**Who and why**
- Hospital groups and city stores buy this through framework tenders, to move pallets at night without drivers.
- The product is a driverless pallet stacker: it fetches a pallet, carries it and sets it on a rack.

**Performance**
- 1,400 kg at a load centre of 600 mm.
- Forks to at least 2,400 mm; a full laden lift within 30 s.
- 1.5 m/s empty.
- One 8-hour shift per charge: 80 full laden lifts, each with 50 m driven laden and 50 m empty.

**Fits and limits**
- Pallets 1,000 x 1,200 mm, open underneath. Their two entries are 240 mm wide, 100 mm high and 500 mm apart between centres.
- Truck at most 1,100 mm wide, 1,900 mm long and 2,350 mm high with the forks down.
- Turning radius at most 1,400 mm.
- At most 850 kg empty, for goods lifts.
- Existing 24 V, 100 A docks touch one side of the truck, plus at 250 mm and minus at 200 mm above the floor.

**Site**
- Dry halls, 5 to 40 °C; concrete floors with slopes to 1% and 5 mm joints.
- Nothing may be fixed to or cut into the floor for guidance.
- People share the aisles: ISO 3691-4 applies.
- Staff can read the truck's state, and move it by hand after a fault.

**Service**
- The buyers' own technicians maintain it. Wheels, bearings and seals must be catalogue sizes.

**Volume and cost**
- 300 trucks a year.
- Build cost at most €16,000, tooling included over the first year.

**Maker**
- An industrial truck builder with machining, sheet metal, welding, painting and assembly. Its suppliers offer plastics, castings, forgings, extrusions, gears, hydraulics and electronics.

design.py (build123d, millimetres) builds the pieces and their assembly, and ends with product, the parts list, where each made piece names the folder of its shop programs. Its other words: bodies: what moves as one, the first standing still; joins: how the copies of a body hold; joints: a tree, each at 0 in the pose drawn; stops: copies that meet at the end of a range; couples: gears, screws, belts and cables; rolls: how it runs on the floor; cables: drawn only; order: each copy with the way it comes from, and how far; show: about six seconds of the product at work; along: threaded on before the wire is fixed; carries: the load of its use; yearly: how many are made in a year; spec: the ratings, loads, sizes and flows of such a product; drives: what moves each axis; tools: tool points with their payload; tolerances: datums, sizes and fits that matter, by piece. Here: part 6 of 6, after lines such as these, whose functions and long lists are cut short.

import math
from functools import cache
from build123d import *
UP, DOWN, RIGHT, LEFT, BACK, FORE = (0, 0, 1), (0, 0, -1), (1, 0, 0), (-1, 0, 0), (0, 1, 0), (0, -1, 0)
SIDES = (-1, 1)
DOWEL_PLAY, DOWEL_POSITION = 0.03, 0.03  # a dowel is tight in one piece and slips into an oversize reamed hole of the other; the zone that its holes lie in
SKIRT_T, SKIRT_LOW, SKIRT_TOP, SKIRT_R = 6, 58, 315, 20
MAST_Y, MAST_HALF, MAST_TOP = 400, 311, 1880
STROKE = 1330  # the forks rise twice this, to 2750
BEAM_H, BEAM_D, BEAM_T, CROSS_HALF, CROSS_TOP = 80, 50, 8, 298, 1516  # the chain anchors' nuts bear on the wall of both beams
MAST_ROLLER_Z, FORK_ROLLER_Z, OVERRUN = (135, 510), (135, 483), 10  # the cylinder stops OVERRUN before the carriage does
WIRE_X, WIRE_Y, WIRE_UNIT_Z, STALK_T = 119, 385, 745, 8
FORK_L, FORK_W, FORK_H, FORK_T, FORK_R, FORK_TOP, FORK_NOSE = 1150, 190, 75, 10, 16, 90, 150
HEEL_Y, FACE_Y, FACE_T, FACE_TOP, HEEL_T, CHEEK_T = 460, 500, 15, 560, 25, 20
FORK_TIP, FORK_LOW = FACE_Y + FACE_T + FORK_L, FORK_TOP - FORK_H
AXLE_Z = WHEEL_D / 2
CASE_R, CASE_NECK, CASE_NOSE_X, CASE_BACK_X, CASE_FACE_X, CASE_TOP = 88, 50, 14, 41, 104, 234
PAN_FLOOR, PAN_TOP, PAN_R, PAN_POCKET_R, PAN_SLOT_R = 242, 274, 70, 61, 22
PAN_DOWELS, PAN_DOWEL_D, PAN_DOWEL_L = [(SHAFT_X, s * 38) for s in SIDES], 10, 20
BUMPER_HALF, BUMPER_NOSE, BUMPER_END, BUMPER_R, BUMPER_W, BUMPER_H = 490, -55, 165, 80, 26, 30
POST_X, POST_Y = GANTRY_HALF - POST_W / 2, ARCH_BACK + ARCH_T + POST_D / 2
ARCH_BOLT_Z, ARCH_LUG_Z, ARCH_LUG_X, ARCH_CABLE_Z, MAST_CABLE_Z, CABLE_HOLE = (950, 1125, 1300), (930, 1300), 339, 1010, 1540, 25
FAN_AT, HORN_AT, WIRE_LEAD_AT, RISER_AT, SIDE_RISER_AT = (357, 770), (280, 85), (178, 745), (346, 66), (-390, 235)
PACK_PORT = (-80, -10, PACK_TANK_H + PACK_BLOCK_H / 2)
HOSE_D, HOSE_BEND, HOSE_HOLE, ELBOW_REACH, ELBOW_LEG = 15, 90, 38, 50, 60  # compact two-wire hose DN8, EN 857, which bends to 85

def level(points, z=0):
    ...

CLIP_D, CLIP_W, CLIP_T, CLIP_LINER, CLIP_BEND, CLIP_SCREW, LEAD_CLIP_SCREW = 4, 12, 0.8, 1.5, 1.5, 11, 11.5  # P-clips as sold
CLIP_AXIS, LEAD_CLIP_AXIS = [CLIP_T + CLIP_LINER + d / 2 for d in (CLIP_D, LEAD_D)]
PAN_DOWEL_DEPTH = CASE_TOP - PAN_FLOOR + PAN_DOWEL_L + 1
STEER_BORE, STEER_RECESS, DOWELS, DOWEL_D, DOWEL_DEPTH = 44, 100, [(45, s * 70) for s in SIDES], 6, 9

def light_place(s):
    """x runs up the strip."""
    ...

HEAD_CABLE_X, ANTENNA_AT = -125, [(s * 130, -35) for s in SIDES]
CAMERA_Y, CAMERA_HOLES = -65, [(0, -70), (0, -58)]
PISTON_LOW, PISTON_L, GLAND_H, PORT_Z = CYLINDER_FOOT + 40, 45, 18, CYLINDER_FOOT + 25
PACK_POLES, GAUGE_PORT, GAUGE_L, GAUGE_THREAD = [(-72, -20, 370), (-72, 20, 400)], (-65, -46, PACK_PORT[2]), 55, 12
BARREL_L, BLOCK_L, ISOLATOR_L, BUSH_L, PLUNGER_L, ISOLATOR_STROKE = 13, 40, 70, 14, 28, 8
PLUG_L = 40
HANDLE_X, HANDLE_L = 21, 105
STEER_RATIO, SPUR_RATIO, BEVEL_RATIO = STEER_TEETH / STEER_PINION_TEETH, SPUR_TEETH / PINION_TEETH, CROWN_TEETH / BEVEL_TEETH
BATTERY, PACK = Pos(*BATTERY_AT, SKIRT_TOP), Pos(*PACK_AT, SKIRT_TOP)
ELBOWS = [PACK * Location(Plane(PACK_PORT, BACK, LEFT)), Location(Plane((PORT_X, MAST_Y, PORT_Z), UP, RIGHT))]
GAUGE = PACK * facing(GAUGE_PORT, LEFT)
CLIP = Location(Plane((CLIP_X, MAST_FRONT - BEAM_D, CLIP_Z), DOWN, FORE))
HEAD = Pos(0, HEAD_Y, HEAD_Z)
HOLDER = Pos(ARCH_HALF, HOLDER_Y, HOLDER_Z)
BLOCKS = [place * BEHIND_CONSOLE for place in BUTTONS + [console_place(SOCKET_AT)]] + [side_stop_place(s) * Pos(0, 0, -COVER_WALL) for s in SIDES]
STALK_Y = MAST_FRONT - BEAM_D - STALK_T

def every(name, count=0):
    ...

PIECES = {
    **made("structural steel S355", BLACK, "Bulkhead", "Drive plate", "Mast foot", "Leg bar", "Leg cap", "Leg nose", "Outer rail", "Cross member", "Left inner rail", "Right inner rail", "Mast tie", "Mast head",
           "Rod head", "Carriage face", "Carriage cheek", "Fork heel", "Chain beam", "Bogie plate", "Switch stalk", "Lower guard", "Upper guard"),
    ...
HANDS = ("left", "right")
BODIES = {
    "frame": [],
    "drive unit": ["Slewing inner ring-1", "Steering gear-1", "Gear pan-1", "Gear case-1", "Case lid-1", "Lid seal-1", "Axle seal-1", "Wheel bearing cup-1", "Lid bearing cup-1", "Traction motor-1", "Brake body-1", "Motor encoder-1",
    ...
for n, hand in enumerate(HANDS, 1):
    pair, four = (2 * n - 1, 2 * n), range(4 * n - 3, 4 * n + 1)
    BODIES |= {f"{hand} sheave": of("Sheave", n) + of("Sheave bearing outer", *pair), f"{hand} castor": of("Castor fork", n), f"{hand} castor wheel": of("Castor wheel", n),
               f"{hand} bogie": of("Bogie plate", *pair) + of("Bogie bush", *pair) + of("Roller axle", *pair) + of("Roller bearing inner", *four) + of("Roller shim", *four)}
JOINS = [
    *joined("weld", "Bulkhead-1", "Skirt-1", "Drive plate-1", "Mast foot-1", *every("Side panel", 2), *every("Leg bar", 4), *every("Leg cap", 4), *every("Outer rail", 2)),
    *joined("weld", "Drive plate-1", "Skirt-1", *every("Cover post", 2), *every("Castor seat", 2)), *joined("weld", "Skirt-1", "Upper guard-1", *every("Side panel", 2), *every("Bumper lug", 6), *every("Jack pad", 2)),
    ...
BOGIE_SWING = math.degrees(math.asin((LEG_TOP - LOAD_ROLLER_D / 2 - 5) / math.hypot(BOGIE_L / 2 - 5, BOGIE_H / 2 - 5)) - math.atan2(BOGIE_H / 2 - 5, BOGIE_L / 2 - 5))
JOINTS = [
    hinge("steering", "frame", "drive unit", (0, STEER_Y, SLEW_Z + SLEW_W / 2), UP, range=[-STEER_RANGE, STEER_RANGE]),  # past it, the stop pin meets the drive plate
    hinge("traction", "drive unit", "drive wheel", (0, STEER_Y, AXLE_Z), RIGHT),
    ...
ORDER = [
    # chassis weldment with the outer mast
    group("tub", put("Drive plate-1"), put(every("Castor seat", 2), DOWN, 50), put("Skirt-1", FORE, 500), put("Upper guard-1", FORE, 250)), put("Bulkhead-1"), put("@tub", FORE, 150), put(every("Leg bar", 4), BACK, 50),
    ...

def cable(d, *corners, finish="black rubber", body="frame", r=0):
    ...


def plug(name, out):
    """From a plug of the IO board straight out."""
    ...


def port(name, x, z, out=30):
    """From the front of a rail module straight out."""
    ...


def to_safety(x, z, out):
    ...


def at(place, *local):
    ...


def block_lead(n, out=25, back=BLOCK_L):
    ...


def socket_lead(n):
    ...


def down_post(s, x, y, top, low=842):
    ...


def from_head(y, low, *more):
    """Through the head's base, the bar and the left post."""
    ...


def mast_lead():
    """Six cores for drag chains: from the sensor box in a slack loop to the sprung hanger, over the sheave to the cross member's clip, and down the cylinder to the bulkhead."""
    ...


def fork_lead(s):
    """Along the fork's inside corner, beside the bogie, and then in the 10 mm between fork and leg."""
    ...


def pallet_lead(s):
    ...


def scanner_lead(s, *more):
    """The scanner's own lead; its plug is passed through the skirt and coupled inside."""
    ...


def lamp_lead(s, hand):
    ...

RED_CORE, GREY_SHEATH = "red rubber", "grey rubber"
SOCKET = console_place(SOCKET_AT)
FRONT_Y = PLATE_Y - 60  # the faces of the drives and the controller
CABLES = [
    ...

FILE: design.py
    cable(5, (WIRE_X + 25, 385, WIRE_UNIT_Z), (WIRE_LEAD_AT[0], 385, WIRE_LEAD_AT[1]), (WIRE_LEAD_AT[0], 222, WIRE_LEAD_AT[1]), *to_safety(36, -24, 48), finish=GREY_SHEATH),
    cable(5, *socket_lead(4), *port("Network switch", 12, 18, 45)[::-1], finish=GREY_SHEATH),
    # outputs and inputs
    cable(4, *plug("pump", 24), (78.5, 300.4, 577)),
    cable(4, *plug("valve", 108), (60, 212, 740), *to_safety(12, -36, 58)),
    cable(4, *port("Safety controller", 12, -24, 84), (150, 186, 756), (215, 115, 640), at(PACK, -20, -135, PACK_PORT[2]), at(PACK, -20, -110, PACK_PORT[2])),
    cable(4, *plug("charge", 118), (70, 204, 738), *to_safety(0, -36, 66)),
    cable(4, (-148, 300, 815), (-170, 300, 815), (-170, 300, 848), (-292, 312, 848), (-292, 312, 812), (-308, 312, 812)),
    cable(4, *plug("horn", 80), (205, 140, 600), (250, 85, 560), (*HORN_AT, 420), (*HORN_AT, SKIRT_TOP + 36)),
    cable(3, *plug("fan", 30), (150, 295, 790), (280, 330, 790), (FAN_AT[0] - 30, 330, 780)),
    cable(4, *plug("left light", 76), (135, 170, 700), (135, 58, 700), (-130, 52, 700), (-270, 52, 700), at(light_place(-1), 0, 0, -30), at(light_place(-1), 0, 0, 0)),
    cable(4, *plug("right light", 68), (170, 150, 665), at(light_place(1), 0, 0, -30), at(light_place(1), 0, 0, 0)),
    *[lamp_lead(s, hand) for s, hand in zip(SIDES, HANDS)],
    cable(6, *plug("console", 75), (85, 185, 730), *block_lead(3)[::-1]),
    *[cable(4, at(BLOCKS[n], 15, 0, -28), at(BLOCKS[n + 2], -15, 0, -28)) for n in range(2)],
    cable(4, at(BLOCKS[3], 0, 15, -28), at(BLOCKS[2], 0, -15, -28)),
    cable(4, *plug("upper button", 95), (100, 180, 790), *block_lead(0, 35)[::-1]),
    cable(4, *plug("lower button", 105), (100, 170, 765), *block_lead(1, 35)[::-1]),
    cable(4, *block_lead(5), *port("Logic supply", 0, 0, 55)[::-1]),
    cable(4, at(GAUGE, 0, 0, GAUGE_L), at(GAUGE, 0, 0, GAUGE_L + 25), (150, 215, 610), *plug("pressure", 85)[::-1]),
    cable(CLIP_D, (WIRE_X - 8, STALK_Y - 15, CROSS_TOP + 31), (WIRE_X - 8, STALK_Y - 15, CROSS_TOP + 8), at(CLIP, 0, 40, CLIP_AXIS), at(CLIP, 0, -30, CLIP_AXIS), (-195, STALK_Y, CROSS_TOP + 12), (-230, 316, MAST_CABLE_Z), (-POST_X + 3, 316, MAST_CABLE_Z),
          *down_post(-1, -1.5, 0, MAST_CABLE_Z, 844), (-215, 232, 848), (158, 232, 848), (158, 244, 660), *plug("height", 60)[::-1]),
    # stop circuit and scanners: the main contactor's coil and mirror contact, then safe torque off from drive to drive
    cable(4, (-148, 296, 760), (-164, 296, 760), (-164, 296, 545), (-137, 296, 545)),
    cable(4, (-148, 308, 748), (-166, 308, 748), (-166, 308, 450), (-144, 308, 450)),
    cable(4, (0, 300, 440), (43, 300, 440)),
    cable(4, *block_lead(7, 20), (-280, 170, 818), (-170, 180, 822), *to_safety(-24, 12, 70)),
    cable(4, *block_lead(8, 20), (200, 190, 815), (-20, 196, 815), *to_safety(0, 22, 70)),
    cable(6, *socket_lead(6), (130, 200, 775), *to_safety(0, -12, 70)),
    cable(4, (BUMPER_HALF - BUMPER_W, 110, 47), (345, 110, 47), (336, 76, 250), (336, 76, 420), (280, 96, 560), (280, 96, 780), (190, 192, 795), *to_safety(0, 2, 55)),
    scanner_lead(-1, (-396, 214, 170), (-396, 214, 790), (-350, 208, 826), (-190, 196, 826), *to_safety(-12, 22, 62)),
    scanner_lead(1, (346, 72, 250), (346, 72, 420), (290, 90, 560), (290, 90, 790), (190, 200, 790), *to_safety(12, 12, 50)),
    mast_lead(), *[lead(s) for lead in (fork_lead, pallet_lead) for s in SIDES],
    cable(16, at(SOCKET, 0, 0, PLUG_L), at(SOCKET, 0, 0, PLUG_L + 50), (172, -12, 720), (258, -16, 630), (340, -12, 555), (430, 50, 505), (432, 160, 600), (428, 208, 800), at(HOLDER, HANDLE_X, 0, -HANDLE_L - 70),
          at(HOLDER, HANDLE_X, 0, -HANDLE_L), r=200),
    # screen and head
    cable(6, (260, 212, ARCH_CABLE_Z), (POST_X - 3, 212, ARCH_CABLE_Z), *down_post(1, -3, -1, ARCH_CABLE_Z, 822), (125, 236, 822), (28, 236, 660), (-60, 236, 660), (-60, FRONT_Y, 660)),
    cable(5, at(HEAD, -40, 0, 115), at(HEAD, -115, 0, 110), *from_head(-6, 840, (-225, 242, 840), (-5, 242, 840), *port("Network switch", -10, 5, 36)[::-1]), finish=GREY_SHEATH),
    cable(5, at(HEAD, -15, CAMERA_Y, 115), at(HEAD, -95, -60, 100), *from_head(-1, 840, (-225, 248, 840), (10, 248, 840), *port("Network switch", 0, 14, 30)[::-1]), finish=GREY_SHEATH),
    cable(3, at(HEAD, ANTENNA_AT[0][0], ANTENNA_AT[0][1] + 7, 12), at(HEAD, ANTENNA_AT[0][0], 10, 12), *from_head(3, 845, (-225, 254, 845), (70, 254, 845), *port("Radio", 10, 20, 22)[::-1])),
    cable(3, at(HEAD, ANTENNA_AT[1][0], ANTENNA_AT[1][1] + 7, 12), at(HEAD, ANTENNA_AT[1][0], 64, 30), *from_head(7, 845, (-225, 259, 845), (85, 259, 845), *port("Radio", 16, 8, 22)[::-1])),
]


def dowel_holes(points, z):
    return [{"at": list(p), "size": "H7", "position": DOWEL_POSITION} for p in level(points, z)]

# Each pair of dowel holes is reamed on the machining centre, in one set-up, and measured on every piece
TOLERANCES = {
    "Gear case": {"features": dowel_holes(PAN_DOWELS, CASE_TOP - AXLE_Z - PAN_DOWEL_DEPTH / 2)},
    "Gear pan": {"features": dowel_holes(PAN_DOWELS, (CASE_TOP + PAN_FLOOR) / 2) + dowel_holes(DOWELS, PAN_TOP - DOWEL_DEPTH / 2)},
    "Steering gear": {"features": dowel_holes(DOWELS, DOWEL_DEPTH / 2)},
}

PAYLOAD = 1400  # kg at a load centre of 600
product = {
    "name": "Driverless pallet stacker",
    "yearly": 300,
    "pieces": PIECES,
    "bodies": BODIES,
    "joins": JOINS,
    "joints": JOINTS,
    "stops": [{"joint": "mast lift", "at": at, "between": ["Cylinder rod-1", "Cylinder barrel-1"]} for at in (0, STROKE)]
    + [{"joint": "fork lift", "at": at, "between": ["Carriage cheek-1", stop]} for at, stop in ((0, "Mast tie-1"), (STROKE + OVERRUN, "Mast head-1"))]
    + [{"joint": "isolator", "at": at, "between": ["Isolator plunger-1", "Isolator-1"]} for at in (-ISOLATOR_STROKE, 0)]
    + [{"joint": f"{hand} bogie", "at": s * BOGIE_SWING, "between": [f"Bogie plate-{2 * n}", f"Leg nose-{2 * n - (s < 0)}"]} for n, hand in enumerate(HANDS, 1) for s in SIDES],
    "couples": [
        {"follows": "bevel shaft", "drive": "traction", "ratio": -BEVEL_RATIO, "between": ["Bevel pinion-1", "Crown wheel-1"]},
        {"follows": "traction rotor", "drive": "bevel shaft", "ratio": -SPUR_RATIO, "between": ["Motor pinion-1", "Spur gear-1"]},
        {"follows": "steering pinion", "drive": "steering", "ratio": -STEER_RATIO, "between": ["Steering pinion-1", "Steering gear-1"]},
        {"follows": "fork lift", "drive": "mast lift", "ratio": 1, "cable": True},
    ],
    "drives": [
        {"joint": "traction", "by": ["Traction motor-1", "Traction rotor-1"], "rated": 105, "peak": 305, "speed": 750, "brake": True},  # 4.8 and 14 N m x 23.8 x 0.92; 1.5 m/s
        {"joint": "steering", "by": ["Steering motor-1", "Steering shaft-1"], "rated": 250, "peak": 500, "speed": 72},  # 1.27 N m x 250 x 0.8
        {"joint": "mast lift", "by": ["Cylinder barrel-1", "Cylinder rod-1"], "rated": 35300, "peak": 39200, "speed": 57.5, "brake": True},  # 180 and 200 bar; the brake is the check valve
    ],
    "tools": [{"on": "Fork-1", "at": [0, FACE_Y + FACE_T + 600, FORK_TOP], "payload_kg": PAYLOAD}],  # both forks share it
    "rolls": {"along": list(FORE), "driven_by": "traction",
              "wheels": [["traction", "Wheel tyre-1"], *[[f"{hand} castor wheel", f"Castor wheel-{n}"] for n, hand in enumerate(HANDS, 1)], *[[f"load roller {n}", f"Load roller-{n}"] for n in range(1, 5)]]},
    "carries": [{"on": every("Fork", 2), "newtons": round(9.81 * PAYLOAD)}],
    "tolerances": TOLERANCES,
    "cables": CABLES,
    "order": ORDER,
    "show": [{"move": {"traction": -360}, "seconds": 1.2}, {"move": {"mast lift": STROKE}, "seconds": 1.8}, {"move": {"mast lift": 100}, "seconds": 1.4}, {"move": {"traction": 0}, "seconds": 1.2},
             {"move": {"steering": 90}, "seconds": 0.8}, {"move": {"steering": 0, "mast lift": 0}, "seconds": 0.8}],
    "spec": {"grams": 740000, "size": [2 * BUMPER_HALF, FORK_TIP - BUMPER_NOSE, None], "volts": 24, "run_hours": 8,
             "flows": [{"of": "hydraulic oil", "bar": 200, "in": list(at(ELBOWS[1], ELBOW_LEG - 2, 0, ELBOW_REACH)), "out": [0, MAST_Y, PISTON_LOW - 2], "bore": 8}]},
}
